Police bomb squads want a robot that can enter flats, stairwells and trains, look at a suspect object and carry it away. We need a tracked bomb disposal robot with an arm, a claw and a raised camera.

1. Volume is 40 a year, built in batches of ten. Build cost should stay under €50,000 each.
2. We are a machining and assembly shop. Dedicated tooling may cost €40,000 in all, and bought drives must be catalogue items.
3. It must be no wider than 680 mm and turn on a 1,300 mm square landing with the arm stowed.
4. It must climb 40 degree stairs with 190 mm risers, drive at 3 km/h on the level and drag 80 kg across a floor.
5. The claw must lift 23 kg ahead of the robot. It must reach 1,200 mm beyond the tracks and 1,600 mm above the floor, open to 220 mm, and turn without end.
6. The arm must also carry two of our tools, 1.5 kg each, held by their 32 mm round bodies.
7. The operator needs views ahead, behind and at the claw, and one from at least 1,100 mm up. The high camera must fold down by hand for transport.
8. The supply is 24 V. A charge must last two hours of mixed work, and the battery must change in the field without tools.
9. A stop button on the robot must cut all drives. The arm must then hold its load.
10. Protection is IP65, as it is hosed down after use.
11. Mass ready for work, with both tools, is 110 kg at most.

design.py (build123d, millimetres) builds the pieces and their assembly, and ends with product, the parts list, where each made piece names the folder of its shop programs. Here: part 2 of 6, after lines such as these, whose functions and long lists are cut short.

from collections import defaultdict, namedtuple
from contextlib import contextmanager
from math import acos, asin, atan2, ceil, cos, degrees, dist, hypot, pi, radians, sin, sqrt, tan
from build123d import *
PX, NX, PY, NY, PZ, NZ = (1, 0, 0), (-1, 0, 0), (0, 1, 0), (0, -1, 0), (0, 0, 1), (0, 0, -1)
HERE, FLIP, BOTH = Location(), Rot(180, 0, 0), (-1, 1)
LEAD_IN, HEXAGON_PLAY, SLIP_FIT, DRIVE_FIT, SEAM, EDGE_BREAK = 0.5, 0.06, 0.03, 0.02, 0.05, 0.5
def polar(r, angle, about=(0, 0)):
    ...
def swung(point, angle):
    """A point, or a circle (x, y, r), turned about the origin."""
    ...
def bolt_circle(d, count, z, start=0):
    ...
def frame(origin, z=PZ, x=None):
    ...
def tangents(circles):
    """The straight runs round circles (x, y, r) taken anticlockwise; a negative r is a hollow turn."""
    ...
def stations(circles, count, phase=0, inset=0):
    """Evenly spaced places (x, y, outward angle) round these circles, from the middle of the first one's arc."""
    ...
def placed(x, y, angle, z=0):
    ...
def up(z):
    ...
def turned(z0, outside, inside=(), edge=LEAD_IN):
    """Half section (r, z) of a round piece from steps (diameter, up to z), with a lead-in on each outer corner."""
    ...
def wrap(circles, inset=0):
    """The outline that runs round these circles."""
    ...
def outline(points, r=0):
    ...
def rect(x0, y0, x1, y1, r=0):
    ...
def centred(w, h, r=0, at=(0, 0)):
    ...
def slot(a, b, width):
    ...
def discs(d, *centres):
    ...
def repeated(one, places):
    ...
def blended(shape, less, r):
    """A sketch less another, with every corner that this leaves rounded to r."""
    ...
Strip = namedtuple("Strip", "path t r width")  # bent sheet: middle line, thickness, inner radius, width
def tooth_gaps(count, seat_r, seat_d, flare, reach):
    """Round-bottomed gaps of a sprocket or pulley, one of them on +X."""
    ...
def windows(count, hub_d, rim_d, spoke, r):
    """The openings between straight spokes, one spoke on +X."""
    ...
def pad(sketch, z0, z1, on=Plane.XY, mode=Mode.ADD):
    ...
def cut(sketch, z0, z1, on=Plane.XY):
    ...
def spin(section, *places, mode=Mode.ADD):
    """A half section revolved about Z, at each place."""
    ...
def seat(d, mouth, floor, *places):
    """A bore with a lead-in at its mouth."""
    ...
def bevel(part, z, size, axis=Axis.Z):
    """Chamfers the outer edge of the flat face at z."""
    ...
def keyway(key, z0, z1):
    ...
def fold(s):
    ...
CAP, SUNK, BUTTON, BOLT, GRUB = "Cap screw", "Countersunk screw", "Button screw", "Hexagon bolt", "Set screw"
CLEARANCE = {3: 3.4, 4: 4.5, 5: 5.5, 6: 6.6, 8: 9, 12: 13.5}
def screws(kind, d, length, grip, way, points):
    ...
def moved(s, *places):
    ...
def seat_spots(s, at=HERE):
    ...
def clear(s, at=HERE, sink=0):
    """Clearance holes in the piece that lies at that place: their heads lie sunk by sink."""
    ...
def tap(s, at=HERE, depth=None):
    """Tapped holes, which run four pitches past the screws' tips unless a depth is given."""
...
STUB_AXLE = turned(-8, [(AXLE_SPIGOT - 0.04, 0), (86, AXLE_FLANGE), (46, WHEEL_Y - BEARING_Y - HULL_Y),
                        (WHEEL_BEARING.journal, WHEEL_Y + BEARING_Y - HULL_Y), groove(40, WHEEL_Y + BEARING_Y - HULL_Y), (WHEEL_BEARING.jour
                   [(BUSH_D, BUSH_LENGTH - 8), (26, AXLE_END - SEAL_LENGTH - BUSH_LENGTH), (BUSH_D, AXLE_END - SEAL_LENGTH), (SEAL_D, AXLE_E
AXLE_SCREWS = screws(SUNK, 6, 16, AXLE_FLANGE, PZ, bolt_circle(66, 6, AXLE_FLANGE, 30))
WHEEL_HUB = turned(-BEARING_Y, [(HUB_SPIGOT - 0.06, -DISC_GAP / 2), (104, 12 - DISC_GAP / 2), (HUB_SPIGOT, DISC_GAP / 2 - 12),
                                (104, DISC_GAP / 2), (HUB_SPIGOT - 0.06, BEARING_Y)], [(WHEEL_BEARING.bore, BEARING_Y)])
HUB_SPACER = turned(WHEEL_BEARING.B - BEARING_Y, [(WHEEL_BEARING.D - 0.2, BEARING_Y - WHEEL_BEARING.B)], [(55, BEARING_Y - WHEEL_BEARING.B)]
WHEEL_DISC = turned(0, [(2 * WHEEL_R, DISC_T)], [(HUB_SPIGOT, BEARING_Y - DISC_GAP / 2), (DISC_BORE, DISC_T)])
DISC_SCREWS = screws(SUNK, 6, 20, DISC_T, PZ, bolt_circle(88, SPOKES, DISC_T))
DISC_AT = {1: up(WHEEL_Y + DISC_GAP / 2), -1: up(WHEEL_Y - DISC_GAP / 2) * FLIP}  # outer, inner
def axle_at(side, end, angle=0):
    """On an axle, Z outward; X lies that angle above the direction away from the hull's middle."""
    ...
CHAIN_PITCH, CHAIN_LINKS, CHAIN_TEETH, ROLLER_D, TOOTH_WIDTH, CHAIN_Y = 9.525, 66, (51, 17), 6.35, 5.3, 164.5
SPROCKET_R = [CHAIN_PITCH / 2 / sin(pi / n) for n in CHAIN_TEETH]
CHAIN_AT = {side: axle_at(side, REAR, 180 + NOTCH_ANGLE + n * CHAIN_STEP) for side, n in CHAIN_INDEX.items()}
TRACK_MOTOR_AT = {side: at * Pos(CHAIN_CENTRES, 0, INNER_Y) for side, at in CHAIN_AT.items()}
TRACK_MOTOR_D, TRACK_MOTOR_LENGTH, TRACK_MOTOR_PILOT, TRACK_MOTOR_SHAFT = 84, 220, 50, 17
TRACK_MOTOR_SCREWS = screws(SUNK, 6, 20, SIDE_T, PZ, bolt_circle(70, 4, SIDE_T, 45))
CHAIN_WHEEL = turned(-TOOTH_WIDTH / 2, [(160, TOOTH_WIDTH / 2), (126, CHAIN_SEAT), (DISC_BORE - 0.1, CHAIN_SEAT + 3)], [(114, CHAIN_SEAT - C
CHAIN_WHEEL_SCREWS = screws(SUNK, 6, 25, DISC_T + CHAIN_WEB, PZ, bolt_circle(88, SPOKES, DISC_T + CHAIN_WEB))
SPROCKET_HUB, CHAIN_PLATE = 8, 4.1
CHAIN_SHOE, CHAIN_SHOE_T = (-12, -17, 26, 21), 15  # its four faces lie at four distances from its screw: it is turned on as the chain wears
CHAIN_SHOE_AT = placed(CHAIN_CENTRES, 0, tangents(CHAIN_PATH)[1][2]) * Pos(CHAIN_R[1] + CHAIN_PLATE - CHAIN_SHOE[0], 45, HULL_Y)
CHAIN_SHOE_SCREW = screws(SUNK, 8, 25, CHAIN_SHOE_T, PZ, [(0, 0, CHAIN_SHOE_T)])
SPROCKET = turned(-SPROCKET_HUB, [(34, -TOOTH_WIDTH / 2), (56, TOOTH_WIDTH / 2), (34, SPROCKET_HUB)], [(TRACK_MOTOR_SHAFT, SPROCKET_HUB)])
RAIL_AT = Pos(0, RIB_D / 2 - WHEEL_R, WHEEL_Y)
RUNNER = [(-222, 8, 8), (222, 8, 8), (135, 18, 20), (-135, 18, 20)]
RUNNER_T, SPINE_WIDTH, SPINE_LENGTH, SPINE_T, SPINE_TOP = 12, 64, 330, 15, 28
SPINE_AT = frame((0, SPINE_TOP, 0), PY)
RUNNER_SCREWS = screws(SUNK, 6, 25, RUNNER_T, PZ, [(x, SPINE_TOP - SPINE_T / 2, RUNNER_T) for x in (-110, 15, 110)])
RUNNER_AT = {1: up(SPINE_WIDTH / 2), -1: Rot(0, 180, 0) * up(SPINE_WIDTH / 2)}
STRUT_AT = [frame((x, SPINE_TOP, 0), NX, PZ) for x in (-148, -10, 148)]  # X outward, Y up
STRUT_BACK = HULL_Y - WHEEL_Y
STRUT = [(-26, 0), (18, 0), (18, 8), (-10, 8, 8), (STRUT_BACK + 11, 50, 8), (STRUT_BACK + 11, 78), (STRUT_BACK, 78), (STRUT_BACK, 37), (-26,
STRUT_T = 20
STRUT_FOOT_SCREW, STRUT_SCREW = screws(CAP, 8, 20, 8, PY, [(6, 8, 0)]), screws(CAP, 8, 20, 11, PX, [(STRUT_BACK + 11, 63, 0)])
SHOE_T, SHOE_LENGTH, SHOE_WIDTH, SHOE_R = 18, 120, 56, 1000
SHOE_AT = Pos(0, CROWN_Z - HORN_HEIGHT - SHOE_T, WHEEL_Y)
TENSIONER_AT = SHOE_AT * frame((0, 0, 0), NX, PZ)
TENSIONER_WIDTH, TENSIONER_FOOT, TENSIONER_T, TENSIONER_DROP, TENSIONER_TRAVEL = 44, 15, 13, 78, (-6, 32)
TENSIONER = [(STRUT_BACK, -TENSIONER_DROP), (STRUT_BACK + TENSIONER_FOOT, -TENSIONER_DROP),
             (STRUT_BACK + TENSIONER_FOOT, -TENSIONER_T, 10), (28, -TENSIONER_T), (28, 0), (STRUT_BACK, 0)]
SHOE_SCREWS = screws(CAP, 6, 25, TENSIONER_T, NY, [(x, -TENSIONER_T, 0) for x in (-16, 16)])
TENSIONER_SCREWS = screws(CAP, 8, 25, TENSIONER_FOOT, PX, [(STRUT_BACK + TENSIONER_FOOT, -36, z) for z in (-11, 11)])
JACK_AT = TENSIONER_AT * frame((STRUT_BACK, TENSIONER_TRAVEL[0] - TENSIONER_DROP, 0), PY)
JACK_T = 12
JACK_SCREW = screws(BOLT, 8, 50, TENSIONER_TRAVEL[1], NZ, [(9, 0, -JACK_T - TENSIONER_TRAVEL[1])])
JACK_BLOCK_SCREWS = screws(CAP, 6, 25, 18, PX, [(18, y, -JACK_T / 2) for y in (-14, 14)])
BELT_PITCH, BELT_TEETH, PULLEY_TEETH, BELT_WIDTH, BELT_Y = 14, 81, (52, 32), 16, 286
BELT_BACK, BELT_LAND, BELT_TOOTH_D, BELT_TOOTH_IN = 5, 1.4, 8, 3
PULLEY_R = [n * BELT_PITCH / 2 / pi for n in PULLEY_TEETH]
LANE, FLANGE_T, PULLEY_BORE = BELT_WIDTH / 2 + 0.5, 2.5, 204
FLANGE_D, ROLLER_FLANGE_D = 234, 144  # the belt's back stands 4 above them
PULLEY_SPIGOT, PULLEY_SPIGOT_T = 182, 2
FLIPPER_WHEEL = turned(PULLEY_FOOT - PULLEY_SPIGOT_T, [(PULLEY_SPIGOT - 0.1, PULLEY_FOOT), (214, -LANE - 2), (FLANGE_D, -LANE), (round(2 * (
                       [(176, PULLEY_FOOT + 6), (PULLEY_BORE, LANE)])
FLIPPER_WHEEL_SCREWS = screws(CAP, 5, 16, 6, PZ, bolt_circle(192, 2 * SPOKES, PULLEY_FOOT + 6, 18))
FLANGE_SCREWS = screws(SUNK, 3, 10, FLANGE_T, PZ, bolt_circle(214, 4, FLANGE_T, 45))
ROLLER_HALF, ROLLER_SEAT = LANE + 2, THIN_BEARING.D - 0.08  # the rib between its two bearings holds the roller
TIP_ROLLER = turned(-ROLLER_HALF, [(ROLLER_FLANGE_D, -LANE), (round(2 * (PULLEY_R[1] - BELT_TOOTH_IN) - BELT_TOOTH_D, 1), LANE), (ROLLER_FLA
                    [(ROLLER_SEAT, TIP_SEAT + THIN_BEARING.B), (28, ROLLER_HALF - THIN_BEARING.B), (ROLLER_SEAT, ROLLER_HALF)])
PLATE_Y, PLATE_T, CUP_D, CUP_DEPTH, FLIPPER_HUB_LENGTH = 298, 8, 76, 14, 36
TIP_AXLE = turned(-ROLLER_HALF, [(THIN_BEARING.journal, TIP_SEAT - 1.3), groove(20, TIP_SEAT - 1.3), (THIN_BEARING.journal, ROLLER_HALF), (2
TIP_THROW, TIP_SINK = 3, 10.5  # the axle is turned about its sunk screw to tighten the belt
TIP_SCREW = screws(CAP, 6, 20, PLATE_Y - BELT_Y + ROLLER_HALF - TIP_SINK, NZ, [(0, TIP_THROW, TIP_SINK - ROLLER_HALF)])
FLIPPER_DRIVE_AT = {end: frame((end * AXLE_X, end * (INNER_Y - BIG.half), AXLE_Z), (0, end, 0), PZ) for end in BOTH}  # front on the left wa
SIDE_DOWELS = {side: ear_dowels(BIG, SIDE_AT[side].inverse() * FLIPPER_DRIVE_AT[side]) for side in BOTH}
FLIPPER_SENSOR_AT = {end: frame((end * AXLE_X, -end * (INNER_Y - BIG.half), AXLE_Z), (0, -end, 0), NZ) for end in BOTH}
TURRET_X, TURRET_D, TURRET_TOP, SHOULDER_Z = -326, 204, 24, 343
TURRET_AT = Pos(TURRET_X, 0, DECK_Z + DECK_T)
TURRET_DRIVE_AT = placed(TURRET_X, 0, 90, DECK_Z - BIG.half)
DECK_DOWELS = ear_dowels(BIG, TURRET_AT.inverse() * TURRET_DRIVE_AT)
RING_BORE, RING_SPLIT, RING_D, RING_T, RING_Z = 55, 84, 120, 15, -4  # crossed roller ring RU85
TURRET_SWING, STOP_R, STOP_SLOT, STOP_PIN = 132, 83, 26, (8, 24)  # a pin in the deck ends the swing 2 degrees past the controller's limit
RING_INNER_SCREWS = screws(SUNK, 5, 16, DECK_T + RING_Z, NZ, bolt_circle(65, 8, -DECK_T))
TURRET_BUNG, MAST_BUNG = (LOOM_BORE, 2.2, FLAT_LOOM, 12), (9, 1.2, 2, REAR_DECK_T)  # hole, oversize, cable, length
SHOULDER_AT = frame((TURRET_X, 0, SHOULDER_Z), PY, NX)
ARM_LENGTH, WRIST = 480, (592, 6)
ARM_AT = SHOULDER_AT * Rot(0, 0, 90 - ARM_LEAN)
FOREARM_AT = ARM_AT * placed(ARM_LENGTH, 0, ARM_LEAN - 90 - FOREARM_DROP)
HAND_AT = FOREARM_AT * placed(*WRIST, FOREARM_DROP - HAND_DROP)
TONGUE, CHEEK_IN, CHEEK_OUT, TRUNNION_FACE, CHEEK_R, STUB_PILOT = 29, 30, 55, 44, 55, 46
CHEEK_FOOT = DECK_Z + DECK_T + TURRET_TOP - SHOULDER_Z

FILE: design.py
SHOULDER_COVER_Z, CAP_BASE, CAP_TOP, CAP_D = 85, 68, 98, 84
SHOULDER_COVER = [(0, 0, CHEEK_R), (8 - CHEEK_R, CHEEK_FOOT + 8, 8), (CHEEK_R - 8, CHEEK_FOOT + 8, 8)]
SHOULDER_COVER_SCREWS = screws(CAP, 4, 35, 26, NZ, [(x, y, 4 - SHOULDER_COVER_Z) for x, y in ((-48, -67), (48, -67), (-48, -28), (48, -28), polar(48, 35), polar(48, 145))])
SHOULDER_CAP_SCREWS = screws(CAP, 4, 20, CAP_BASE - CHEEK_OUT, PZ, bolt_circle(95, 4, CAP_BASE, 45))
CAP_PLATE_T = 2
CAP_PLATE_SCREWS = screws(BUTTON, 3, 6, CAP_PLATE_T, PZ, bolt_circle(70, 4, CAP_TOP))
DRIVE_TILT = 70
ARM_DRIVE_AT = [Rot(0, 0, DRIVE_TILT), placed(ARM_LENGTH, 0, 180 + DRIVE_TILT)]
ARM_DRIVE_DOWELS = ear_dowels(BIG, *ARM_DRIVE_AT)
GEAR_CASE = [swung(c, DRIVE_TILT) for c in ((72, 39, 7.6), (10, 39, 26))]
ARM_FRONT, ARM_BACK, ARM_BULGE, ARM_WALL = -42, 52, 66, 3
UPPER_ARM = [(0, 0, 52), (90, ARM_FRONT - 50, -50), (ARM_LENGTH - 125, ARM_FRONT - 50, -50), *[(ARM_LENGTH - x, -y, r) for x, y, r in GEAR_CASE],
             (ARM_LENGTH, 0, 50), (ARM_LENGTH - 95, ARM_BACK - 50, 50), (185, ARM_BACK + 100, -100), (120, ARM_BULGE - 10, 10), (55, ARM_BULGE + 20, -20), *GEAR_CASE]
ARM_SCREWS = screws(CAP, 5, 35, TONGUE - 5, NZ, [(x, y, 5 - TONGUE) for y, row in ((ARM_FRONT + 6.5, (122, 240, 315)), (ARM_BACK - 6.5, (205, 290, 352))) for x in row])
ARM_DOWELS = [(160, ARM_FRONT + 6.5), (321, ARM_BACK - 6.5)]
ARM_COVER_Z = 43
ARM_COVER = [(90, ARM_FRONT + 8, 8), (280, ARM_FRONT + 16, 16), (369, 30, 16), (377, ARM_BACK - 8, 8),
             (185, ARM_BACK + 100, -100), (120, ARM_BULGE - 10, 10), (90, ARM_BULGE - 8, 8)]
ARM_COVER_SCREWS = {side: screws(CAP, 4, 16, 10, (0, 0, side),
                                 [(*p, side * (ARM_COVER_Z - 4)) for p in ((89.5, -18), (89.5, 40), (200, -34.5), (305, -22.5), (360, 15.5), (262, 44.5))]) for side in BOTH}
ARM_BOARD_AT = {side: frame((240, 5, side * 34), (0, 0, -side), (-side, 0, 0)) for side in BOTH}  # shoulder's on the left, elbow's on the right
PLUG_ANGLE = tangents(UPPER_ARM)[0][2]
GREASE_PLUG_AT = Rot(0, 0, PLUG_ANGLE) * frame((UPPER_ARM[0][2], 58, -8), PX)

# ---- forearm
FOREARM_TOP, FOREARM_ROOT, FOREARM_STEP, FOREARM_END = 66, 138, 432, 642
WRIST_Z, CASE_LEFT, FOREARM_COVER_T = 25.5, 3, 5
CASE_FLOOR, CASE_RIGHT = WRIST_Z - SMALL.half, WRIST_Z + SMALL.half
FOREARM_RIGHT = CASE_RIGHT + FOREARM_COVER_T
FOREARM = [(FOREARM_ROOT, 18, EDGE_BREAK), (260, 18, 40), (470, -29, 60), (FOREARM_END, -29, 8), (FOREARM_END, FOREARM_TOP, 8),
           (FOREARM_ROOT, FOREARM_TOP, EDGE_BREAK)]
FOREARM_BAY = [(144, 34), (345, 34, 2), (345, 3), (FOREARM_STEP - 5, -15), (FOREARM_STEP - 5, 62), (345, 62), (345, 50, 2), (144, 50)]
WRIST_CASE = [(400, -9), (470, -25.5, 56), (FOREARM_END - 3.5, -25.5), (FOREARM_END - 3.5, FOREARM_TOP - 3), (400, FOREARM_TOP - 3)]
BAY_FLOOR, LOOM_HOLE, WRIST_LOOM_HOLE, GROMMET_D = 4 - CHEEK_IN, (153, 42), (543, 8), 13
CHEEK_END = (228, 39, 27)
ELBOW_CHEEK = [(0, 0, 60), CHEEK_END, (100, FOREARM_TOP - 40, 40)]
ELBOW_CHEEK_SCREWS = {side: screws(CAP, 6, length, z - CHEEK_IN, (0, 0, side), [(x, y, side * z) for x in (176, 224) for y in (26, 58)])
                      for side, length, z in ((LEFT, 20, TRUNNION_FACE - 6), (RIGHT, 35, CHEEK_OUT - 6))}
ELBOW_DOWELS = {side: [frame((x, y, side * CHEEK_IN), (0, 0, side)) for x, y in zip(row, (26, 58))] for side, row in ((LEFT, (150, 208)), (RIGHT, (160, 200)))}
ELBOW_STUB_AT = FOREARM_AT.inverse() * ARM_AT * ARM_DRIVE_AT[1]
SHOULDER_STUB_AT = SHOULDER_AT.inverse() * ARM_AT * ARM_DRIVE_AT[0]
ELBOW_COVER, ELBOW_COVER_Z = [(0, 0, 60), (150, 33, 30)], 68
ELBOW_COVER_SCREWS = screws(CAP, 4, 30, 20, NZ, [(x, y, 4 - ELBOW_COVER_Z) for x, y, _ in stations(ELBOW_COVER, 6, inset=7)])
ELBOW_PLATE_T = 2
ELBOW_PLATE_SCREWS = screws(SUNK, 3, 8, ELBOW_PLATE_T, PZ, [(*p, CHEEK_OUT + ELBOW_PLATE_T) for p in (polar(51, 102), polar(51, 192), polar(51, 282), (150, 33))])
WRIST_DRIVE_AT = frame((*WRIST, WRIST_Z), NZ, PY)
WRIST_DOWELS = ear_dowels(SMALL, WRIST_DRIVE_AT)
FOREARM_COVER_SCREWS = screws(SUNK, 4, 12, FOREARM_COVER_T, PZ, [(*p, FOREARM_RIGHT) for p in ((441, 60), (492, -23), (545, -23), (636, 60), (636, -23))])
FOREARM_COVER_DOWELS = [Pos(x, y, FOREARM_RIGHT - DOWEL[1] / 2) for x, y in ((300, 26), (519, -23))]
FOREARM_FACE_SCREWS = screws(BUTTON, 4, 6, 0, NZ, [(539, y, CASE_LEFT) for y in (28, 54)])  # they close the wrist's grease holes
WRIST_NECK, WRIST_BEARING_Z = 28, CASE_LEFT + 1  # a lip seal lies before the bearing
WRIST_CAP, WRIST_CAP_Z = [(*WRIST, 29), (*WRIST_LOOM_HOLE, 24)], FOREARM_RIGHT + 20
WRIST_CAP_SCREWS = screws(CAP, 4, 20, 15.5, PZ, [(x, y, WRIST_CAP_Z - 4.5) for x, y, _ in stations(WRIST_CAP, 3, inset=7)])
WRIST_BOARD_AT = Pos(386, 33, BAY_FLOOR + BOARD_SPACER)
TOOL_BOARD_AT = frame((386, 33, CASE_RIGHT - BOARD_SPACER), NZ)  # the output board of the tools and the hand's posts
SIGHT_PLUG_AT = frame((292, FOREARM_TOP, -12), PY)
LASHING_SCREW = screws(BUTTON, 8, 12, 0, NZ, [(308, 57.5, -CHEEK_IN)])
CLIP = Strip([(-0.75, -44), (-0.75, 0.75), (26, 0.75)], 1.5, 1.5, 22)
CLIP_AT = [frame((x, FOREARM_TOP, -CHEEK_IN - 1.5), NX, PZ) for x in (392, 418)]
CLIP_SCREW = screws(BUTTON, 3, 5, CLIP.t, PY, [(17, CLIP.t, 0)])

# ---- twin tool mount, in the forearm's frame
MOUNT_Z, MOUNT_T, MOUNT_TOP, MOUNT_MID = 96, 8, 122, 40
MOUNT_FACE = MOUNT_Z + MOUNT_T
MOUNT_POST = [(258, 18), (372, 18), (372, FOREARM_TOP), (286, FOREARM_TOP, 10), (286, MOUNT_TOP, 0), (258, MOUNT_TOP, 0)]
MOUNT_POST_SCREWS = screws(CAP, 6, 45, 33, PZ, [(x, y, CASE_RIGHT + 33) for x in (272, 332) for y in (26, 58)])
MOUNT_PLATE = [(284, 22), (335, 22, 10), (335, -52), (600, -52), (600, MOUNT_TOP, 16), (335, MOUNT_TOP, 3), (335, 64, 10), (284, 64)]
MOUNT_BOLT, MOUNT_SCREW = screws(BOLT, 12, 30, MOUNT_T, PZ, [(303, 43, MOUNT_FACE)]), screws(CAP, 8, 25, MOUNT_T, PZ, [(354, 43, MOUNT_FACE)])
MOUNT_SPARE_SCREWS = screws(BUTTON, 5, 8, 0, NZ, [(x, 108, MOUNT_Z) for x in (358, 587)])  # they close two accessory threads
TIE_AT, TIE_T = frame((258, MOUNT_TOP, MOUNT_FACE), PY), 5  # Y toward the forearm
TIE_POST_SCREWS = screws(BUTTON, 6, 16, TIE_T, PZ, [(14, y, TIE_T) for y in (20, 44)])
TIE_PLATE_SCREWS = screws(BUTTON, 4, 12, TIE_T, PZ, [(x, MOUNT_T / 2, TIE_T) for x in (87, 102)])
TOOL_Z, TOOL_Y, TOOL_D, GUIDE_Z, GUIDE_Y, GUIDE_D = 59, 51, 32, 41, 84, 14  # from the plate's face and middle line
SADDLE_X, SADDLE_T = (380, 505), 22
TOOL_AT, TOOL_PLUG = [frame((225, MOUNT_MID + side * TOOL_Y, MOUNT_FACE + TOOL_Z), PX) for side in BOTH], 14
SADDLE_AT = [frame((x, MOUNT_MID, MOUNT_FACE), PX) for x in SADDLE_X]
SADDLE_SCREWS = screws(BUTTON, 6, 20, MOUNT_T, NY, [(x, -MOUNT_T, 0) for x in (-68, -45, 45, 68)])
CLAMP_TOP = TOOL_Z + 23
CLAMP_SCREWS = screws(CAP, 6, 30, 17.5, PY, [(x, CLAMP_TOP - 6, 0) for x in (-24, 24)])
GUIDE_SCREWS = [screws(GRUB, 5, 6, 0, (side, 0, 0), [(side * (GUIDE_Y + GUIDE_D / 2 + 6), GUIDE_Z, 0)]) for side in BOTH]
KNOB_X, GUIDE_LENGTH, KNOB_LENGTH = 610, 245, 34  # the aiming knobs and their rods are fixed
KNOB_AT = [frame((KNOB_X, MOUNT_MID + y, MOUNT_FACE + GUIDE_Z), PX) for y in (GUIDE_Y, 16, -16, -GUIDE_Y)]
KNOB = turned(0, [(20, 12), (27, KNOB_LENGTH)], [(6.6, KNOB_LENGTH)])
KNOB_SCREW = screws(CAP, 6, 30, 20, PZ, [(0, 0, 20)])
SIGHT_AT = Pos(KNOB_X, MOUNT_MID, MOUNT_FACE)
SIGHT_SCREWS = screws(BUTTON, 5, 16, MOUNT_T, NZ, [(x, y, -MOUNT_T) for x in (-75, -25) for y in (-24, 24)])

# ---- hand
HAND_RIGHT, HAND_FLOOR, HAND_LEFT, HAND_COVER_T, HAND_HALF, HAND_WALL, HAND_FRONT = -1, -6, -82, 4, 38, 7, 190
HAND_IN, HAND_FACE = HAND_HALF - HAND_WALL, HAND_LEFT - HAND_COVER_T
HAND = [(-40, -20, 18), (-22, -HAND_HALF, 18), (HAND_FRONT, -HAND_HALF), (HAND_FRONT, HAND_HALF), (-22, HAND_HALF, 18), (-40, 20, 18)]
HAND_ROOM = [(-33, -17, 11), (-19, -HAND_IN, 11), (HAND_FRONT, -HAND_IN), (HAND_FRONT, HAND_IN), (-19, HAND_IN, 11), (-33, 17, 11)]
HAND_COVER_SCREWS = screws(BUTTON, 3, 10, HAND_COVER_T, NZ, [(x, side * (HAND_IN + HAND_WALL / 2), HAND_FACE) for x in (-12, 45, 115, 182) for side in BOTH])
WRIST_SHAFT = turned(HAND_FLOOR - 5, [(56, HAND_FLOOR), (WRIST_NECK - 0.04, WRIST_BEARING_Z), (WRIST_BEARING.journal, WRIST_Z - SMALL.face / 2),
                                      (22.8, WRIST_Z + SMALL.face / 2), (WRIST_END_BEARING.journal, FOREARM_RIGHT),
                                      groove(17, FOREARM_RIGHT), (WRIST_END_BEARING.journal, FOREARM_RIGHT + 3)], [(10, FOREARM_RIGHT + 3)])
WRIST_SHAFT_AT = Rot(0, 0, 90 + HAND_DROP - FOREARM_DROP)
WRIST_SHAFT_SCREWS = screws(SUNK, 5, 10, HAND_RIGHT - HAND_FLOOR, PZ, bolt_circle(45, 6, HAND_RIGHT))
WRIST_SPACER = turned(0, [(21, FOREARM_RIGHT - WRIST_END_BEARING.B - WRIST_Z - SMALL.face / 2)], [(17.2, FOREARM_RIGHT - WRIST_END_BEARING.B - WRIST_Z - SMALL.face / 2)], 0.3)
GUARD, GUARD_T = [(42, -26, 7), (110, -72, 7), (152, -26, 7)], 3
GUARD_SCREWS = screws(SUNK, 4, 8, GUARD_T, PZ, [(x, y, HAND_RIGHT + GUARD_T) for x, y, _ in (GUARD[0], GUARD[2])])
CLAW_CAMERA_AT, CLAW_CAMERA_LEAD = frame((140, 0, HAND_FACE), NZ), (102, 19)
CLAW_CAMERA_SCREWS = screws(SUNK, 4, 10, HAND_COVER_T, NZ, [(x, 0, -HAND_COVER_T) for x in (-25, 25)])
HAND_POSTS = [frame((72, y, HAND_FACE), NZ) for y in (-6, -22)]
HAND_BOARD_AT = Pos(14, 0, HAND_LEFT + BOARD_SPACER)

# ---- roll and grip drive: Z along the hand, X toward its cover
CLAW_Z = -33
ROLL_AT = frame((0, 0, CLAW_Z), PX, NZ)
BAY_NEAR, BAY_FAR = CLAW_Z - HAND_FLOOR, CLAW_Z - HAND_LEFT
NOSE_BACK, NOSE_LIP, RETAINER_T, MOTOR_PLATE_T, ROLL_PLATE_Z, GRIP_PLATE_Z = 162, 2, 3, 6, 134, 54


def through_hand(d, length, z, across):
    return [screws(SUNK, d, length, HAND_WALL + SEAM, (0, side, 0), [(x, side * HAND_HALF, z) for x in across]) for side in BOTH]


HAND_NOSE_SCREWS = through_hand(5, 16, 174, (-17, 33))
HAND_FACE_SCREWS = screws(BUTTON, 3, 5, 0, PZ, [(x, side * 25, HAND_FRONT - NOSE_BACK) for x in (-21, 43) for side in BOTH])
ROLL_PLATE_SCREWS = through_hand(3, 12, ROLL_PLATE_Z + MOTOR_PLATE_T / 2, (24, 41))
GRIP_PLATE_SCREWS = through_hand(3, 16, GRIP_PLATE_Z + MOTOR_PLATE_T / 2, (-20, -4, 12))
RETAINER_SCREWS = screws(SUNK, 3, 10, RETAINER_T, NZ, [(i * 13, j * 24, -RETAINER_T) for i in BOTH for j in BOTH])
ROLL_SPACER = turned(0, [(ROLL_BEARING.D - 0.2, HAND_FRONT - NOSE_LIP - NOSE_BACK - 2 * ROLL_BEARING.B)], [(36, HAND_FRONT - NOSE_LIP - NOSE_BACK - 2 * ROLL_BEARING.B)])
SPUR_MODULE, GEAR_TEETH, PINION_TEETH, SPUR_FACE, SPUR_BACKLASH, PINION_HUB = 1, 44, 20, 10, 0.06, 7
SPUR_CENTRES, GEAR_D = SPUR_MODULE * (GEAR_TEETH + PINION_TEETH) / 2, SPUR_MODULE * (GEAR_TEETH + 2)
PINION_Z = MOTOR_PLATE_T + 1
PINION = turned(0, [(16, PINION_HUB), (SPUR_MODULE * (PINION_TEETH + 2), PINION_HUB + SPUR_FACE)], [(SMALL.shaft, PINION_HUB + SPUR_FACE)], 0)
PINION_SCREW = screws(GRUB, 3, 3, 0, PX, [(SMALL.key.floor + SMALL.key.height + 3, 0, PINION_HUB / 2)])
SMALL_MOTOR_D, ROLL_MOTOR_LENGTH, PAN_MOTOR_LENGTH, SMALL_MOTOR_PILOT = 25, 84, 48, 10
ROLL_MOTOR_ANGLE = 20  # so that it passes the posts' studs
ROLL_MOTOR_AT = Rot(0, 0, ROLL_MOTOR_ANGLE) * Pos(SPUR_CENTRES, 0)
SMALL_MOTOR_SCREWS = screws(SUNK, 3, 10, MOTOR_PLATE_T, PZ, bolt_circle(18, 2, MOTOR_PLATE_T, 90))
ROLL_GEAR_Z = ROLL_PLATE_Z + PINION_Z + PINION_HUB
ROLL_GEAR = turned(0, [(GEAR_D, SPUR_FACE), (30.4, NOSE_BACK - ROLL_GEAR_Z)], [(ROLL_BEARING.journal + 0.03, NOSE_BACK - ROLL_GEAR_Z)], 0)
ROD_D, SPINDLE_BACK, SPINDLE_HEAD, YOKE_GAP, YOKE_T = 14, 142.5, (192, 210), 20, 5
ROD_BUSH_D, ROD_BUSH_LENGTH, ROD_SEAL, ROD_GLAND = 16, 10, (ROD_D, 1.2), 1.7  # the O-ring lies behind the front bush
SPINDLE = turned(SPINDLE_BACK, [(ROLL_BEARING.journal, ROLL_GEAR_Z - 1.3), groove(25, ROLL_GEAR_Z - 1.3), (ROLL_BEARING.journal, HAND_FRONT - NOSE_LIP),
                                (30, SPINDLE_HEAD[0]), (44, SPINDLE_HEAD[1])],
                 [(ROD_BUSH_D, SPINDLE_BACK + ROD_BUSH_LENGTH), (ROD_D + 0.1, SPINDLE_HEAD[1] - ROD_BUSH_LENGTH - ROD_GLAND), (ROD_BUSH_D, SPINDLE_HEAD[1])])
CARRIAGE_Z, CARRIAGE_LENGTH, CARRIAGE_HALF, NUT_FLANGE, NUT_SPIGOT = 105, 18, 17, 6, 3
CARRIAGE_SCREWS = screws(CAP, 3, 16, NUT_FLANGE, NZ, [(i * 13.5, j * 13.5, -NUT_FLANGE) for i in BOTH for j in BOTH])
GRIP_MOTOR, LIFT_MOTOR, SCREW_D, SCREW_LEAD, SPINDLE_PILOT = (32, 80, 67), (26, 70, 296), 8, 2, 12  # across, length, screw's length; Tr8x2
SPINDLE_MOTOR_SCREWS = screws(SUNK, 3, 10, MOTOR_PLATE_T, PZ, bolt_circle(21, 4, MOTOR_PLATE_T, 45))

# ---- claw: X along the hand, Y across the fingers
CLAW_TURN = Rot(0, 0, CLAW_ROLL)
CLAW_IN_SPINDLE = frame((0, 0, 0), PY, PZ)
CLAW_AT = HAND_AT * ROLL_AT * CLAW_TURN * CLAW_IN_SPINDLE
PIVOT, BAR_SPACING, BAR_LENGTH, BAR_T, PIVOT_D, PIN_D, PIN_PLAY = (256, 58), 23, 120, 12, 6, 5, 0.1
CRANK = polar(42, -108.5)
TIP_IN, TIP_LENGTH, TIP_HALF, GRIP_PAD_T, OPENING = 6, 88, 14, 5, 250
PAD_WIDTH, PAD_RIBS, PAD_PITCH, PAD_GROOVE, TOE_IN = 12, 12, 6, 1.5, 0.04  # each rib is that much lower than the last, so that the tips meet first


def crank_pin(angle):
    return tuple(p + c for p, c in zip(PIVOT, swung(CRANK, angle)))


FINGER_RANGE = [degrees(asin((gap / 2 + GRIP_PAD_T + TIP_IN - PIVOT[1]) / BAR_LENGTH)) for gap in (0, OPENING)]
CROSSHEAD_X, CROSSHEAD_HALF = crank_pin(FINGER_ANGLE)[0], 7.5
GRIP_RANGE = [round(crank_pin(a)[0] - CROSSHEAD_X, 2) for a in FINGER_RANGE]
ROD_SEAT = CARRIAGE_Z + NUT_SPIGOT
PUSH_ROD = turned(ROD_SEAT - 3.5, [(SMALL_BEARING.journal, ROD_SEAT - 1.1), groove(12, ROD_SEAT - 1.1), (SMALL_BEARING.journal, ROD_SEAT + SMALL_BEARING.B),
                                   (ROD_D, CROSSHEAD_X - CROSSHEAD_HALF)], [(8.5, ROD_SEAT + 40), (0, CROSSHEAD_X - CROSSHEAD_HALF)], 0.3)
CROSSHEAD_SCREW = screws(CAP, 5, 25, 2 * CROSSHEAD_HALF, PX, [(CROSSHEAD_HALF, 0, 0)])
YOKE_END = [(*PIVOT, 9), (PIVOT[0], PIVOT[1] + BAR_SPACING, 9)]
YOKE_BOW = (288, 0)
YOKE = [(*YOKE_BOW, 95), *[(x, -y, r) for x, y, r in YOKE_END[::-1]], (266, 0, -49), *YOKE_END]
YOKE_SCREWS = screws(BUTTON, 5, 12, YOKE_T, PZ, [(202, side * 13, YOKE_T) for side in BOTH])
BAR_BACK = (BAR_LENGTH / 2, -247, 260)
OUTER_BAR = [(0, 0, 6), (BAR_LENGTH / 2, -180, -181), (BAR_LENGTH, 0, 6), BAR_BACK]
INNER_BAR = [(0, 0, 6), (*CRANK, 6), (45, -52, -52), (BAR_LENGTH, 0, 6), BAR_BACK]
BAR_HOLES = [(42, 6.3), (60, 7), (78, 6.3), (96, 4.3)]
FINGERTIP = [(-8, -TIP_IN, 4), (TIP_LENGTH, -TIP_IN), (TIP_LENGTH, 3, 2), (48, 8, 60), (8, BAR_SPACING + 8, 6), (-8, BAR_SPACING + 8, 4)]

# ---- mast, from the middle of its foot on the rear deck
MAST_AT = Pos(338, -122, REAR_DECK_Z)
TUBE, TUBE_WALL, TUBE_R, INNER_TUBE, INNER_WALL = (45, 70), 3, 6, 30, 2
FOLD_Z, FOLD_ANGLE, LOCK_R, BASE_FLOOR, BASE_CHEEK = 38, 80, 40, 8, 8.8

LIFT_LEAD = (18, 0)  # the lift motor's lead rises behind the sweep of the tube's end, and is slack while the mast stands
LOCK_COLLAR, LOCK_SEAT = 14, 3  # the wing screw's cone wedges into a countersink at each end of its slot
# Two nests of disc springs, rim to rim, draw the mast against a lining, which holds it at any angle once the lift is down
FRICTION_D, FRICTION_T, DISC_SPRING, DISC_SPRINGS = 32, 1.5, (20, 8.2, 1), 4
DISC_CONE, DISC_CONE_FREE, BRAKE_SCREW = 0.05, 0.55, (8, 20)
TUBE_Z, TUBE_TOP, FOOT_TOP, PISTON_Z, PISTON_T, GUIDE_DEPTH, INNER_TOP = 20, 414, 110, 116, 30, 28, 579
INNER_Z = PISTON_Z + PISTON_T
MAST_STROKE = TUBE_TOP - GUIDE_DEPTH - INNER_Z
BASE_Y = TUBE[1] / 2 + BASE_CHEEK
LOCK_SEATS = [frame((0, -BASE_Y, FOLD_Z), NY) * Pos(*polar(LOCK_R, 90 + angle)) for angle in (0, FOLD_ANGLE)]
MAST_BASE_SCREWS = screws(SUNK, 6, 16, BASE_FLOOR, PZ, [(x, y, BASE_FLOOR) for x in (-36, 14) for y in (-16, 24)])
MAST_FOOT_SCREWS = screws(BUTTON, 6, 12, TUBE_WALL + 0.1, NX, [(-TUBE[0] / 2, side * 21, 101) for side in BOTH])
GUIDE_ROW = TUBE_TOP - 22
MAST_GUIDE_SCREWS = [screws(BUTTON, 4, 12, TUBE_WALL + 0.1, (side, 0, 0), [(side * TUBE[0] / 2, y, GUIDE_ROW) for y in (-23, 23)]) for side in BOTH]
MAST_GUIDE_SCREWS += [screws(BUTTON, 4, 12, TUBE_WALL + 0.1, (0, side, 0), [(0, side * TUBE[1] / 2, GUIDE_ROW)]) for side in BOTH]
GIB_SCREWS = [screws(GRUB, 3, 4, 0, (side, 0, 0), [(side * (TUBE[0] / 2 - TUBE_WALL + 3.9), 0, GUIDE_ROW)]) for side in BOTH]  # take up the guide's play
GUIDE_TOP_SCREWS = screws(BUTTON, 5, 10, 0, PZ, [(-12, side * 24, 6) for side in BOTH])
LOCK_SCREW = screws(CAP, 8, 20, BASE_CHEEK - LOCK_SEAT + TUBE_WALL + 0.1, NY, [(0, LOCK_SEAT - BASE_Y, FOLD_Z + LOCK_R)])
FOOT = [size - 2 * TUBE_WALL - 0.2 for size in TUBE]
FOLD_SCREWS = [screws(CAP, 6, 11, 0, (0, side, 0), [(0, side * FOOT[1] / 2, FOLD_Z)]) for side in BOTH]
LIFT_NUT_SCREWS = screws(SUNK, 3, 12, 4, NZ, bolt_circle(21, 4, -4))
SPIGOT = INNER_TUBE - 2 * INNER_WALL - 0.2


def spigot_screws(z):
    return [screws(SUNK, 3, 8, INNER_WALL + 0.1, (side, 0, 0), [(side * INNER_TUBE / 2, 0, z)]) for side in BOTH]


PISTON_SCREWS, MAST_CAP_SCREWS = spigot_screws(INNER_Z + 11), spigot_screws(INNER_TOP - 11)
COLLAR_Z, COLLAR_AERIAL, COLLAR_CAMERA = 204, (0, -84), (78, 0)
COLLAR_SCREWS = screws(GRUB, 5, 8, 0, PY, [(x, TUBE[1] / 2 + 8, AERIAL_ARM_T / 2) for x in (-10, 10)])
REAR_CAMERA_SCREW = screws(BUTTON, 6, 16, AERIAL_ARM_T, PZ, [(0, 0, AERIAL_ARM_T)])
MAST_CAP_T, COIL_PLUG = 20, (-6, 64)
MAST_KNOB = screws(CAP, 5, STAR_STUD, 0, NY, [(0, -23, MAST_CAP_T / 2)])  # the head is screwed on, and not clamped by this knob

# ---- camera head, from the top of the mast's cap
PAN_AT = MAST_AT * up(INNER_TOP + MAST_CAP_T)
HEAD_AT = PAN_AT * Rot(0, 0, PAN_ANGLE)
HEAD_Z, HEAD_TOP, HEAD_HALF, HEAD_LEFT, TOWER_RIGHT, HEAD_RIGHT, TILT_Z, HEAD_COVER_T = 8, 63, 28, -32, 57, 131, 130, 2
PAN_MOTOR_AT = frame((0, SPUR_CENTRES, HEAD_TOP + MOTOR_PLATE_T), NZ, PY)
PAN_GEAR_Z, PAN_GEAR_TOP = HEAD_Z + 2 * THIN_BEARING.B, HEAD_TOP - 1 - PINION_HUB
SLIP_RING_D, SLIP_RING_LENGTH = 12.5, 24
PAN_SPINDLE = turned(0, [(42, 5), (23.5, HEAD_Z), (THIN_BEARING.journal, PAN_GEAR_TOP - 3)], [(SLIP_RING_D, PAN_GEAR_TOP - 3)])
PAN_SPINDLE_SCREWS = screws(SUNK, 3, 12, 5, PZ, bolt_circle(33, 4, 5, 45))
PAN_GEAR = turned(0, [(23.6, 3), (28, PAN_GEAR_TOP - PAN_GEAR_Z - SPUR_FACE), (GEAR_D, PAN_GEAR_TOP - PAN_GEAR_Z)],
                  [(THIN_BEARING.journal - 0.04, PAN_GEAR_TOP - PAN_GEAR_Z)], 0)
TOWER = [(HEAD_LEFT, 0), (TOWER_RIGHT, 0), (TOWER_RIGHT, 92, 4), (4, 92, 4), (4, 54, 10), (HEAD_LEFT, 54, 4)]
TOWER_ROOM = [(HEAD_LEFT + 16, MOTOR_PLATE_T), (TOWER_RIGHT - 6, MOTOR_PLATE_T), (TOWER_RIGHT - 6, 85.5), (11, 85.5), (11, 47), (HEAD_LEFT + 16, 47)]
TOWER_AT = frame((0, 0, HEAD_TOP), PX)
TOWER_SCREWS = screws(CAP, 4, 30, 24.5, NZ, [(x, y, HEAD_TOP - 24.5) for x in (-21.5, 21.5) for y in (-21.5, 39)])
TOWER_COVER_SCREWS = screws(BUTTON, 3, 8, HEAD_COVER_T, NZ, [(*p, -HEAD_HALF - HEAD_COVER_T)
                                                             for p in ((HEAD_LEFT + 4, 4), (TOWER_RIGHT - 4, 4), (TOWER_RIGHT - 4, 88), (8, 88), (HEAD_LEFT + 4, 50))])
HEAD_BAY = (-23, 52, 23, 120)
HEAD_BOARD_AT = frame((0, 86, HEAD_TOP - 5 - BOARD_SPACER), NZ, PY)
HEAD_COVER_SCREWS = screws(BUTTON, 3, 8, HEAD_COVER_T, NZ, [(x, y, HEAD_Z - HEAD_COVER_T) for x in (-24.5, 24.5) for y in (49.5, 125)])
HEAD_FACE_SCREWS = screws(BUTTON, 3, 5, 0, NX, [(-HEAD_HALF, 31 - 13 * i, 20 + 13 * j) for i, j in ((0, 2), (0, 1), (0, 0), (1, 0), (2, 0), (3, 0))])
UPRIGHT_T, ZOOM_WIDTH, ZOOM_BOSS, LENS_D, LENS_Y = 8, 58, 5.7, 36, 5
UPRIGHT_AT = frame((0, HEAD_RIGHT, HEAD_TOP), NY)
UPRIGHT_SCREWS = screws(CAP, 3, 30, 22, NZ, [(x, 126.5, HEAD_TOP - 22) for x in (-11, 11)])
TILT_AT = frame((0, TOWER_RIGHT - 6, TILT_Z), PY)
TILT_SCREWS = screws(SUNK, 3, 10, 6, PZ, [(side * 15, 0, 6) for side in BOTH])
ZOOM_AT = Pos(0, TOWER_RIGHT + 2 + ZOOM_WIDTH / 2, TILT_Z)
HEAD_SOCKET_AT = frame((0, HEAD_RIGHT, 35), PY)


# ================================================================ made pieces

def round_piece(section):
    with BuildPart() as p:
        spin(section)
    return p.part


# ---- hull

def hull_side(side):
    at, drive = SIDE_AT[side], FLIPPER_DRIVE_AT[side]
    axles = [axle_at(side, end) * up(HULL_Y) for end in BOTH]
    with BuildPart() as p:
        pad(outline(SIDE_OUTLINE), -SIDE_T / 2, SIDE_T / 2)
        bosses = discs(14, *[spot for u in WALL_UNITS[side] for spot in seat_spots(moved(unit_screws(u), u.at), at)])
        if side == RIGHT:
            bosses += slot(*[place[:2] for place in seat_spots(SIDE_SCREWS, at)], 14)
            tap(SIDE_SCREWS, at, SIDE_T)
        for bay in SIDE_BAYS:
            cut(outline(bay, BAY_R) - bosses, side * SIDE_T / 2, side * (SKIN_T - SIDE_T / 2))
        seat(AXLE_SPIGOT, 0, -SIDE_T, *[at.inverse() * axle for axle in axles])
        cut(discs(TRACK_MOTOR_PILOT, tuple((at.inverse() * TRACK_MOTOR_AT[side]).position)), -SIDE_T / 2, SIDE_T / 2)
        cut(discs(BIG.dowel[0] - DRIVE_FIT, *SIDE_DOWELS[side]), -SIDE_T / 2, SIDE_T / 2)
        dowel_holes(HULL_DOWELS[side], at)
        for s in (NOSE_SCREWS[side], TAIL_SCREWS[side], STEP_SCREWS[side], moved(TRACK_MOTOR_SCREWS, TRACK_MOTOR_AT[side])):
            clear(s, at)
        for s in (moved(AXLE_SCREWS, *axles), moved(ear_screws(BIG), drive), moved(SENSOR_SCREWS, FLIPPER_SENSOR_AT[-side] * sensor_at(BIG)), TRAY_SCREWS[side],
                  moved(STRUT_SCREW, *[RUN[side] * RAIL_AT * strut for strut in STRUT_AT]), moved(TENSIONER_SCREWS, RUN[side] * TENSIONER_AT),
                  moved(JACK_BLOCK_SCREWS, RUN[side] * JACK_AT), moved(CHAIN_SHOE_SCREW,
                                                                       CHAIN_AT[side] * CHAIN_SHOE_AT), *[moved(unit_screws(u), u.at) for u in WALL_UNITS[side]]):
            tap(s, at, SIDE_T)
        for s in (BELLY_SCREWS, DECK_SCREWS, REAR_DECK_SCREWS, TAIL_COVER_SCREWS):
            tap(s[side], at)
    return p.part


def make_hull_side_left():
    return hull_side(LEFT)


def make_hull_side_right():
    return hull_side(RIGHT)


def make_nose_plate():
    with BuildPart() as p:
        pad(rect(-INNER_Y, 0, INNER_Y, DECK_Z - END_Z), -END_PLATE_T, 0)
        cut(centred(84, 56, BAY_R, (-74, 60)) + centred(84, 56, BAY_R, (74, 60)), -END_PLATE_T, -SKIN_T)
        seat(30, END_PLATE_T, 0, NOSE_AT.inverse() * CAMERA_AT)
        clear(moved(CAMERA_SCREWS, CAMERA_AT), NOSE_AT)
        clear(moved(TOW_SCREWS, TOW_AT))
        tap(LIP_SCREWS)
        for side in BOTH:
            tap(NOSE_SCREWS[side], NOSE_AT)
            dowel_holes(HULL_DOWELS[side], NOSE_AT, spare=REAMER_RUN, play=SLIP_FIT)
            clear(moved(BUMPER_SCREW, BUMPER_AT[side]), NOSE_AT)
    return p.part


def make_tail_plate():
    with BuildPart() as p:
        pad(rect(-INNER_Y, 0, INNER_Y, TAIL_Z - END_Z), -END_PLATE_T, 0)
        for x, width in ((-104.5, 33), (-41, 46), (104.5, 33)):
            cut(centred(width, 54, BAY_R, (x, 57)), -END_PLATE_T, -SKIN_T)
        cut(discs(SWITCH_HOLE, tuple((TAIL_AT.inverse() * STOP_BUTTON_AT).position)), -END_PLATE_T, 0)
        cut(discs(SOCKET_HOLE, *[tuple((TAIL_AT.inverse() * at).position) for at in (CHARGE_PORT_AT, VENT_AT)]), -END_PLATE_T, 0)
        clear(moved(TOW_SCREWS, TOW_AT))
        tap(LIP_SCREWS)
        for side in BOTH:
            tap(TAIL_SCREWS[side], TAIL_AT)
            dowel_holes(HULL_DOWELS[side], TAIL_AT, spare=REAMER_RUN, play=SLIP_FIT)
            clear(moved(HANDLE_FOOT_SCREWS, HANDLE_AT[side]), TAIL_AT)
    return p.part


def make_step_plate():
    with BuildPart() as p:
        pad(rect(-INNER_Y, 0, INNER_Y, TOP_Z - DECK_Z - DECK_T), -END_PLATE_T, 0)
        for x in (-121, 11):  # the lid's tongues hook under these pockets' upper edges
            cut(rect(x, 7, x + 110, LEDGE_Z - DECK_Z - DECK_T, BAY_R), -END_PLATE_T, -SKIN_T)
        for s in STEP_SCREWS.values():
            tap(s, STEP_AT)
    return p.part


def make_belly():
    with BuildPart() as p:
        fold(BELLY)
        lip = END_Z + BELLY_LIP - KEEL_Z
        chamfer(p.edges().filter_by(Axis.Z).filter_by_position(Axis.Y, lip - 0.01, lip + 0.01), EDGE_BREAK)
        for side in BOTH:
            bevel(p, side * HULL_Y, EDGE_BREAK)
        for s in (*BELLY_SCREWS.values(), moved(LIP_SCREWS, NOSE_AT, TAIL_AT)):
            clear(s, BELLY_AT)
    return p.part


def make_front_deck():
    nose, step = NOSE_X - TURRET_X, STEP_X - TURRET_X
    half = [(nose, 92, 15), (nose - BUMPER_REACH, 112, 8), (nose - BUMPER_REACH, DECK_Y, 10), (step - 11, DECK_Y),
            (step - 11, INNER_Y - SEAM, 4.2), (step + END_PLATE_T, INNER_Y - SEAM)]
    with BuildPart() as p:
        pad(outline([(x, -y, *r) for x, y, *r in half] + half[::-1]), -DECK_T, 0)
        cut(discs(RING_D + 1) - discs(RING_BORE - 0.04), RING_Z, 0)
        cut(discs(RING_D + 1) - discs(RING_SPLIT - 3), RING_Z - 1, 0)
        cut(discs(RING_SPLIT), RING_Z + 2, 0)
        cut(discs(43), -DECK_T, 0)
        for side in BOTH:
            cut(centred(72, 68, BAY_R, (-48, side * 102)) + centred(144, 68, BAY_R, (84, side * 102)), -DECK_T, -5)
        cut(centred(80, 112, BAY_R, (116, 0)), -DECK_T, -5)
        cut(discs(BIG.dowel[0] - DRIVE_FIT, *DECK_DOWELS) + discs(STOP_PIN[0] - DRIVE_FIT, (0, STOP_R)), -DECK_T, 0)
        clear(RING_INNER_SCREWS)
        tap(moved(ear_screws(BIG), TURRET_DRIVE_AT), TURRET_AT, DECK_T)
        tap(moved(SENSOR_SCREWS, TURRET_DRIVE_AT * sensor_at(BIG)), TURRET_AT, DECK_T)
        for side in BOTH:
            clear(DECK_SCREWS[side], TURRET_AT)
            clear(moved(BUMPER_TOP_SCREW, BUMPER_AT[side]), TURRET_AT)
    return p.part


def make_lid():
    with BuildPart() as p:
        pad(rect(*LID, 4), 0, LID_T)
        clear(LID_KNOB)
        clear(LID_SCREWS)
    return p.part


def make_lid_frame():
    front, left, rear, right = LID_FRAME
    with BuildPart() as p:
        pad(rect(*LID_FRAME, 4), -LID_FRAME_T, 0)
        cut(blended(rect(front + 2 * LID_RAIL, left + LID_RAIL, rear - LID_RAIL, right - LID_RAIL), slot((LID_KNOB_X, 0), (rear, 0), 34), BAY_R), -LID_FRAME_T, 0)
        clear(LID_KNOB)
        for s in (LID_SCREWS, moved(LID_TONGUE_SCREWS, *LID_TONGUE_AT)):
            tap(s, depth=LID_FRAME_T)
    return p.part


def make_lid_tongue():
    with BuildPart() as p:
        fold(LID_TONGUE)
        clear(LID_TONGUE_SCREWS)
    return p.part


def make_lid_catch():
    with BuildPart() as p:
        pad(wrap([(LID_KNOB_X, 0, 12), *[(x, y, 7) for x, y, _ in seat_spots(CATCH_SCREWS)]]), 0, CATCH_T)
        clear(CATCH_SCREWS)
        tap(moved(LID_KNOB, LID_AT), CATCH_AT)
    return p.part


def make_lid_gasket():
    with BuildPart() as p:
        pad(rect(*LID, 4) - rect(HATCH_FRONT, -INNER_Y, HATCH_REAR, INNER_Y, 3), 0, GASKET_T)
    return p.part


def make_rear_deck():
    def spots(*places):
        return [tuple((REAR_DECK_AT.inverse() * at).position) for at in places]
    with BuildPart() as p:
        pad(rect(0, -HULL_Y, DECK_END_X - LID_END_X, HULL_Y, 3), 0, REAR_DECK_T)
        cut(discs(POST_HOLE, *spots(*POSTS)), 0, REAR_DECK_T)
        cut(discs(SWITCH_HOLE, *spots(POWER_SWITCH_AT, KEY_SWITCH_AT)), 0, REAR_DECK_T)
        cut(discs(SOCKET_HOLE, *spots(*DECK_SOCKETS[::2])) + discs(TNC_HOLE, *spots(*DECK_SOCKETS[1::2])), 0, REAR_DECK_T)
        cut(discs(MAST_BUNG[0], *spots(MAST_AT * Pos(*LIFT_LEAD))), 0, REAR_DECK_T)
        for s in (*REAR_DECK_SCREWS.values(), CROSS_BAR_SCREWS, moved(AERIAL_POST_SCREW, AERIAL_POST_AT)):
            clear(s, REAR_DECK_AT)
        tap(moved(MAST_BASE_SCREWS, MAST_AT), REAR_DECK_AT, REAR_DECK_T)
        tap(moved(board_screws(OUTPUT_BOARD, BOARD_SPACER), DECK_BOARD_AT), REAR_DECK_AT)
    return p.part


def make_cross_bar():
    with BuildPart() as p:
        pad(centred(CROSS_BAR_WIDTH, 2 * (INNER_Y - SEAM)), -CROSS_BAR_T, 0)
        for s in (CROSS_BAR_SCREWS, moved(CATCH_SCREWS, CATCH_AT)):
            tap(s, REAR_DECK_AT, CROSS_BAR_T)
    return p.part


def make_tail_cover():
    with BuildPart() as p:
        pad(outline(TAIL_COVER), -HULL_Y, HULL_Y, Plane.YZ)
        cut(discs(4, (0, 0), *bolt_circle(15, 6, 0), *bolt_circle(30, 12, 0)), 0, TAIL_COVER_T)  # the loudspeaker's grille
        clear(SPEAKER_SCREWS)
        for s in TAIL_COVER_SCREWS.values():
            clear(s, TAIL_COVER_AT)
    return p.part


def make_tow_bar():
    with BuildPart() as p:
        pad(outline([(-82, 0), (-44, 0), (-44, 24, 10), (44, 24, 10), (44, 0), (82, 0), (82, TOW_REACH, 12), (-82, TOW_REACH, 12)]), 0, TOW_T)
        cut(discs(8, *[(side * TOW_EYE[0], TOW_EYE[1]) for side in BOTH]), 0, TOW_T)
        tap(TOW_SCREWS)
        tap(TOW_FACE_SCREWS)
    return p.part


def make_bumper():
    with BuildPart() as p:
        pad(outline([(0, 0), (-BUMPER_REACH, 0), (-BUMPER_REACH, -42, 14), (-14, -54, 8), (0, -54)]), -BUMPER_WIDTH / 2, BUMPER_WIDTH / 2)
        tap(BUMPER_SCREW)
        tap(BUMPER_TOP_SCREW)
        tap(BUMPER_STUD[RIGHT], depth=BUMPER_WIDTH)
    return p.part


def make_handle_bracket():
    with BuildPart() as p:
        pad(wrap([(0, -3, 0), (20, 13, 16), (*HANDLE_END, 14), (-2, 36, -10), (0, 25, 0)]), -HANDLE_T / 2, HANDLE_T / 2)
        clear(HANDLE_SCREW[LEFT])
        tap(HANDLE_FOOT_SCREWS)
    return p.part


def make_handle_bar():
    with BuildPart() as p:
        pad(discs(HANDLE_D), -HANDLE_Y, HANDLE_Y)
        for side in BOTH:
            cut(discs(8), side * HANDLE_Y, side * (HANDLE_Y - 18))
    return p.part


def make_electronics_tray():
    level = Plane(TRAY_AT.inverse() * up(TRAY_Z))
    with BuildPart() as p:
        fold(TRAY)
        for s in TRAY_SCREWS.values():
            clear(s, TRAY_AT)
        cut(discs(STANDOFF_D, *[tuple((at * Pos(*hole)).position) for b, at in TRAY_BOARDS for hole in board_holes(b)]), -TRAY_T, 0, level)
        cut(discs(CLINCH_HOLE, *[tuple(at.position) for at in CRADLE_SCREWS.seats + moved(CONTACTOR_SCREWS, CONTACTOR_AT, *FUSE_AT).seats]), -TRAY_T, 0, level)
        cut(discs(STRAP_HOLE, *STRAP_HOLES), -TRAY_T, 0, level)
    return p.part


def make_battery_cradle():
    with BuildPart() as p:
        fold(CRADLE)
        clear(CRADLE_SCREWS, CRADLE_AT)
        cut(discs(STRAP_HOLE, *STRAP_HOLES), 0, TRAY_T, Plane(CRADLE_AT.inverse() * up(TRAY_Z)))
    return p.part


def make_battery_guide():
    with BuildPart() as p:
        fold(BATTERY_GUIDE)
        clear(BATTERY_GUIDE_SCREW)
    return p.part


def bare_board(b):
    with BuildPart() as p:
        pad(centred(b.length, b.width, 2), 0, BOARD_T)
        cut(discs(3.2, *board_holes(b)), 0, BOARD_T)
    return p.part


def make_power_board():
    return bare_board(POWER_BOARD)


def make_joint_driver_board():
    return bare_board(JOINT_BOARD)


def make_twin_driver_board():
    return bare_board(TWIN_BOARD)

def make_output_board():
    return bare_board(OUTPUT_BOARD)


def make_aerial_post():
    with BuildPart() as p:
        spin(AERIAL_POST)
        tap(AERIAL_POST_SCREW)
    return p.part


def make_aerial_arm():
    with BuildPart() as p:
        pad(wrap([(0, 0, AERIAL_BOSS / 2), (AERIAL_REACH, 0, 14)]) - discs(AERIAL_SPIGOT), 0, AERIAL_ARM_T)
        tap(moved(AERIAL_KNOB, AERIAL_KNOB_AT))
        clear(moved(ANTENNA_SCREW, Pos(AERIAL_REACH, 0, AERIAL_ARM_T)))
    return p.part


# ---- running gear

def make_stub_axle():
    with BuildPart() as p:
        spin(STUB_AXLE)
        clear(AXLE_SCREWS)
    return p.part


def make_wheel_hub():
    with BuildPart() as p:
        spin(WHEEL_HUB)
        tap(moved(DISC_SCREWS, *DISC_AT.values()), up(WHEEL_Y), 12)
    return p.part


def make_hub_spacer():
    return round_piece(HUB_SPACER)


def make_wheel_disc():
    with BuildPart() as p:
        spin(WHEEL_DISC)
        cut(discs(RIB_D + 0.8, *bolt_circle(2 * WHEEL_R, NOTCHES, 0)), 0, DISC_T)
        cut(windows(SPOKES, 106, 178, 14, 8), 0, DISC_T)
        cut(discs(PULLEY_SPIGOT) - discs(PULLEY_SPIGOT - 26), DISC_T - PULLEY_SPIGOT_T - 0.2, DISC_T)  # centres the flipper wheel
        clear(DISC_SCREWS)
        tap(moved(FLIPPER_WHEEL_SCREWS, up(BELT_Y)), DISC_AT[1], DISC_T)
    return p.part


def track_band(inside, outside):
    return wrap(TRACK_PATH, -outside) - wrap(TRACK_PATH, -inside)


def track_moulding():
    def tread(foot, top, spots):
        return repeated(outline([(CARCASS - 3, -foot), (CARCASS + LUG, -top, 3), (CARCASS + LUG, top, 3), (CARCASS - 3, foot)]), spots)
    with BuildPart() as p:
        pad(track_band(0, CARCASS + UNDERTREAD), TRACK_IN, PAD_OUT)
        pad(track_band(0, CARCASS), PAD_OUT, TRACK_OUT)
        pad(tread(19, 12, LUG_PLACES), TRACK_IN, PAD_OUT)
        pad(tread(15, 6, HORN_PLACES), PAD_OUT, TRACK_OUT)
        pad(repeated(discs(RIB_D, (-CARCASS / 2, 0)), [placed(*s) for s in RIB_STATIONS]), TRACK_IN, RIB_OUT)
    return p.part


def cord_ply():
    with BuildPart() as p:
        pad(track_band((CARCASS - CORD_T) / 2, (CARCASS + CORD_T) / 2), TRACK_IN, TRACK_OUT - CORD_COVER)
    return p.part


def stud_holes():
    clear(moved(HORN_SCREWS._replace(grip=CARCASS + UNDERTREAD + 1), *[at * Pos(STUD_SQUEEZE, 0) for at in HORN_PLACES]), sink=STUD_SINK + 1)


def make_track():
    with BuildPart() as p:
        add(track_moulding())
        add(cord_ply(), mode=Mode.SUBTRACT)
        stud_holes()
    return p.part


def make_guide_horn():
    with BuildPart() as p:
        pad(outline(HORN_SECTION), -HORN_LENGTH / 2, HORN_LENGTH / 2)
        tap(HORN_SCREWS, depth=HORN_HEIGHT)
    return p.part


def make_chain_wheel():
    with BuildPart() as p:
        spin(CHAIN_WHEEL)
        cut(tooth_gaps(CHAIN_TEETH[0], SPROCKET_R[0], ROLLER_D + 0.15, 22, 4), -TOOTH_WIDTH / 2, TOOTH_WIDTH / 2)
        clear(moved(CHAIN_WHEEL_SCREWS, DISC_AT[-1]), up(CHAIN_Y))
    return p.part


def make_motor_sprocket():
    with BuildPart() as p:
        spin(SPROCKET)
        cut(tooth_gaps(CHAIN_TEETH[1], SPROCKET_R[1], ROLLER_D + 0.15, 26, 4), -TOOTH_WIDTH / 2, TOOTH_WIDTH / 2)
        keyway(SPROCKET_KEY, -SPROCKET_HUB, SPROCKET_HUB)
    return p.part


def make_chain_shoe():
    with BuildPart() as p:
        pad(rect(*CHAIN_SHOE, 8), 0, CHAIN_SHOE_T)
        clear(CHAIN_SHOE_SCREW)
    return p.part


def make_rail_spine():
    with BuildPart() as p:
        pad(centred(SPINE_LENGTH, SPINE_WIDTH), -SPINE_T, 0)
        cut(rect(-101, -24, -24, 24, BAY_R) + rect(25, -24, 101, 24, BAY_R), -SPINE_T, -SKIN_T)
        tap(moved(RUNNER_SCREWS, *RUNNER_AT.values()), SPINE_AT)
        tap(moved(STRUT_FOOT_SCREW, *STRUT_AT), SPINE_AT, SPINE_T)
    return p.part


def make_rail_runner():
    with BuildPart() as p:
        pad(wrap(RUNNER), 0, RUNNER_T)
        clear(RUNNER_SCREWS)
    return p.part


def make_rail_strut():
    with BuildPart() as p:
        pad(outline(STRUT), -STRUT_T / 2, STRUT_T / 2)
        clear(STRUT_FOOT_SCREW)
        clear(STRUT_SCREW)
    return p.part


def make_tensioner_shoe():
    end = SHOE_LENGTH / 2
    with BuildPart() as p:
        pad(wrap([(-end, 0, 0), (end, 0, 0), (end - 10, SHOE_T - 11.1, 10), (0, SHOE_T - SHOE_R, SHOE_R), (10 - end, SHOE_T - 11.1, 10)]), -SHOE_WIDTH / 2, SHOE_WIDTH / 2)
        tap(moved(SHOE_SCREWS, TENSIONER_AT), SHOE_AT)
    return p.part


def make_tensioner_bracket():
    with BuildPart() as p:
        pad(outline(TENSIONER), -TENSIONER_WIDTH / 2, TENSIONER_WIDTH / 2)
        for _, y, z in (at.position for at in TENSIONER_SCREWS.seats):
            cut(slot(*[(y - lift, z) for lift in TENSIONER_TRAVEL], CLEARANCE[8]), STRUT_BACK, STRUT_BACK + TENSIONER_FOOT, Plane.YZ)
        clear(SHOE_SCREWS)
    return p.part


def make_jack_block():
    with BuildPart() as p:
        pad(rect(0, -TENSIONER_WIDTH / 2, 18, TENSIONER_WIDTH / 2), -JACK_T, 0)
        tap(JACK_SCREW, depth=JACK_T)
        clear(JACK_BLOCK_SCREWS)
    return p.part


# ---- flippers

def make_flipper_wheel():
    with BuildPart() as p:
        spin(FLIPPER_WHEEL)
        cut(tooth_gaps(PULLEY_TEETH[0], PULLEY_R[0] - BELT_TOOTH_IN, BELT_TOOTH_D + 0.8, 8, 3), -LANE, LANE)
        clear(FLIPPER_WHEEL_SCREWS)
        tap(moved(FLANGE_SCREWS, up(LANE)))
    return p.part


def make_flange_ring():
    with BuildPart() as p:
        pad(discs(FLANGE_D) - discs(PULLEY_BORE), 0, FLANGE_T)
        clear(FLANGE_SCREWS)
    return p.part


def make_tip_roller():
    with BuildPart() as p:
        spin(TIP_ROLLER)
        cut(windows(SPOKES, 56, 112, 10, 7), -ROLLER_HALF, ROLLER_HALF)
    return p.part


def make_tip_axle():
    with BuildPart() as p:
        spin(TIP_AXLE)
        clear(TIP_SCREW, sink=TIP_SINK)
        cut(discs(3.5, (0, -6)), -ROLLER_HALF, PLATE_Y - BELT_Y)  # for a pin to turn it by
    return p.part
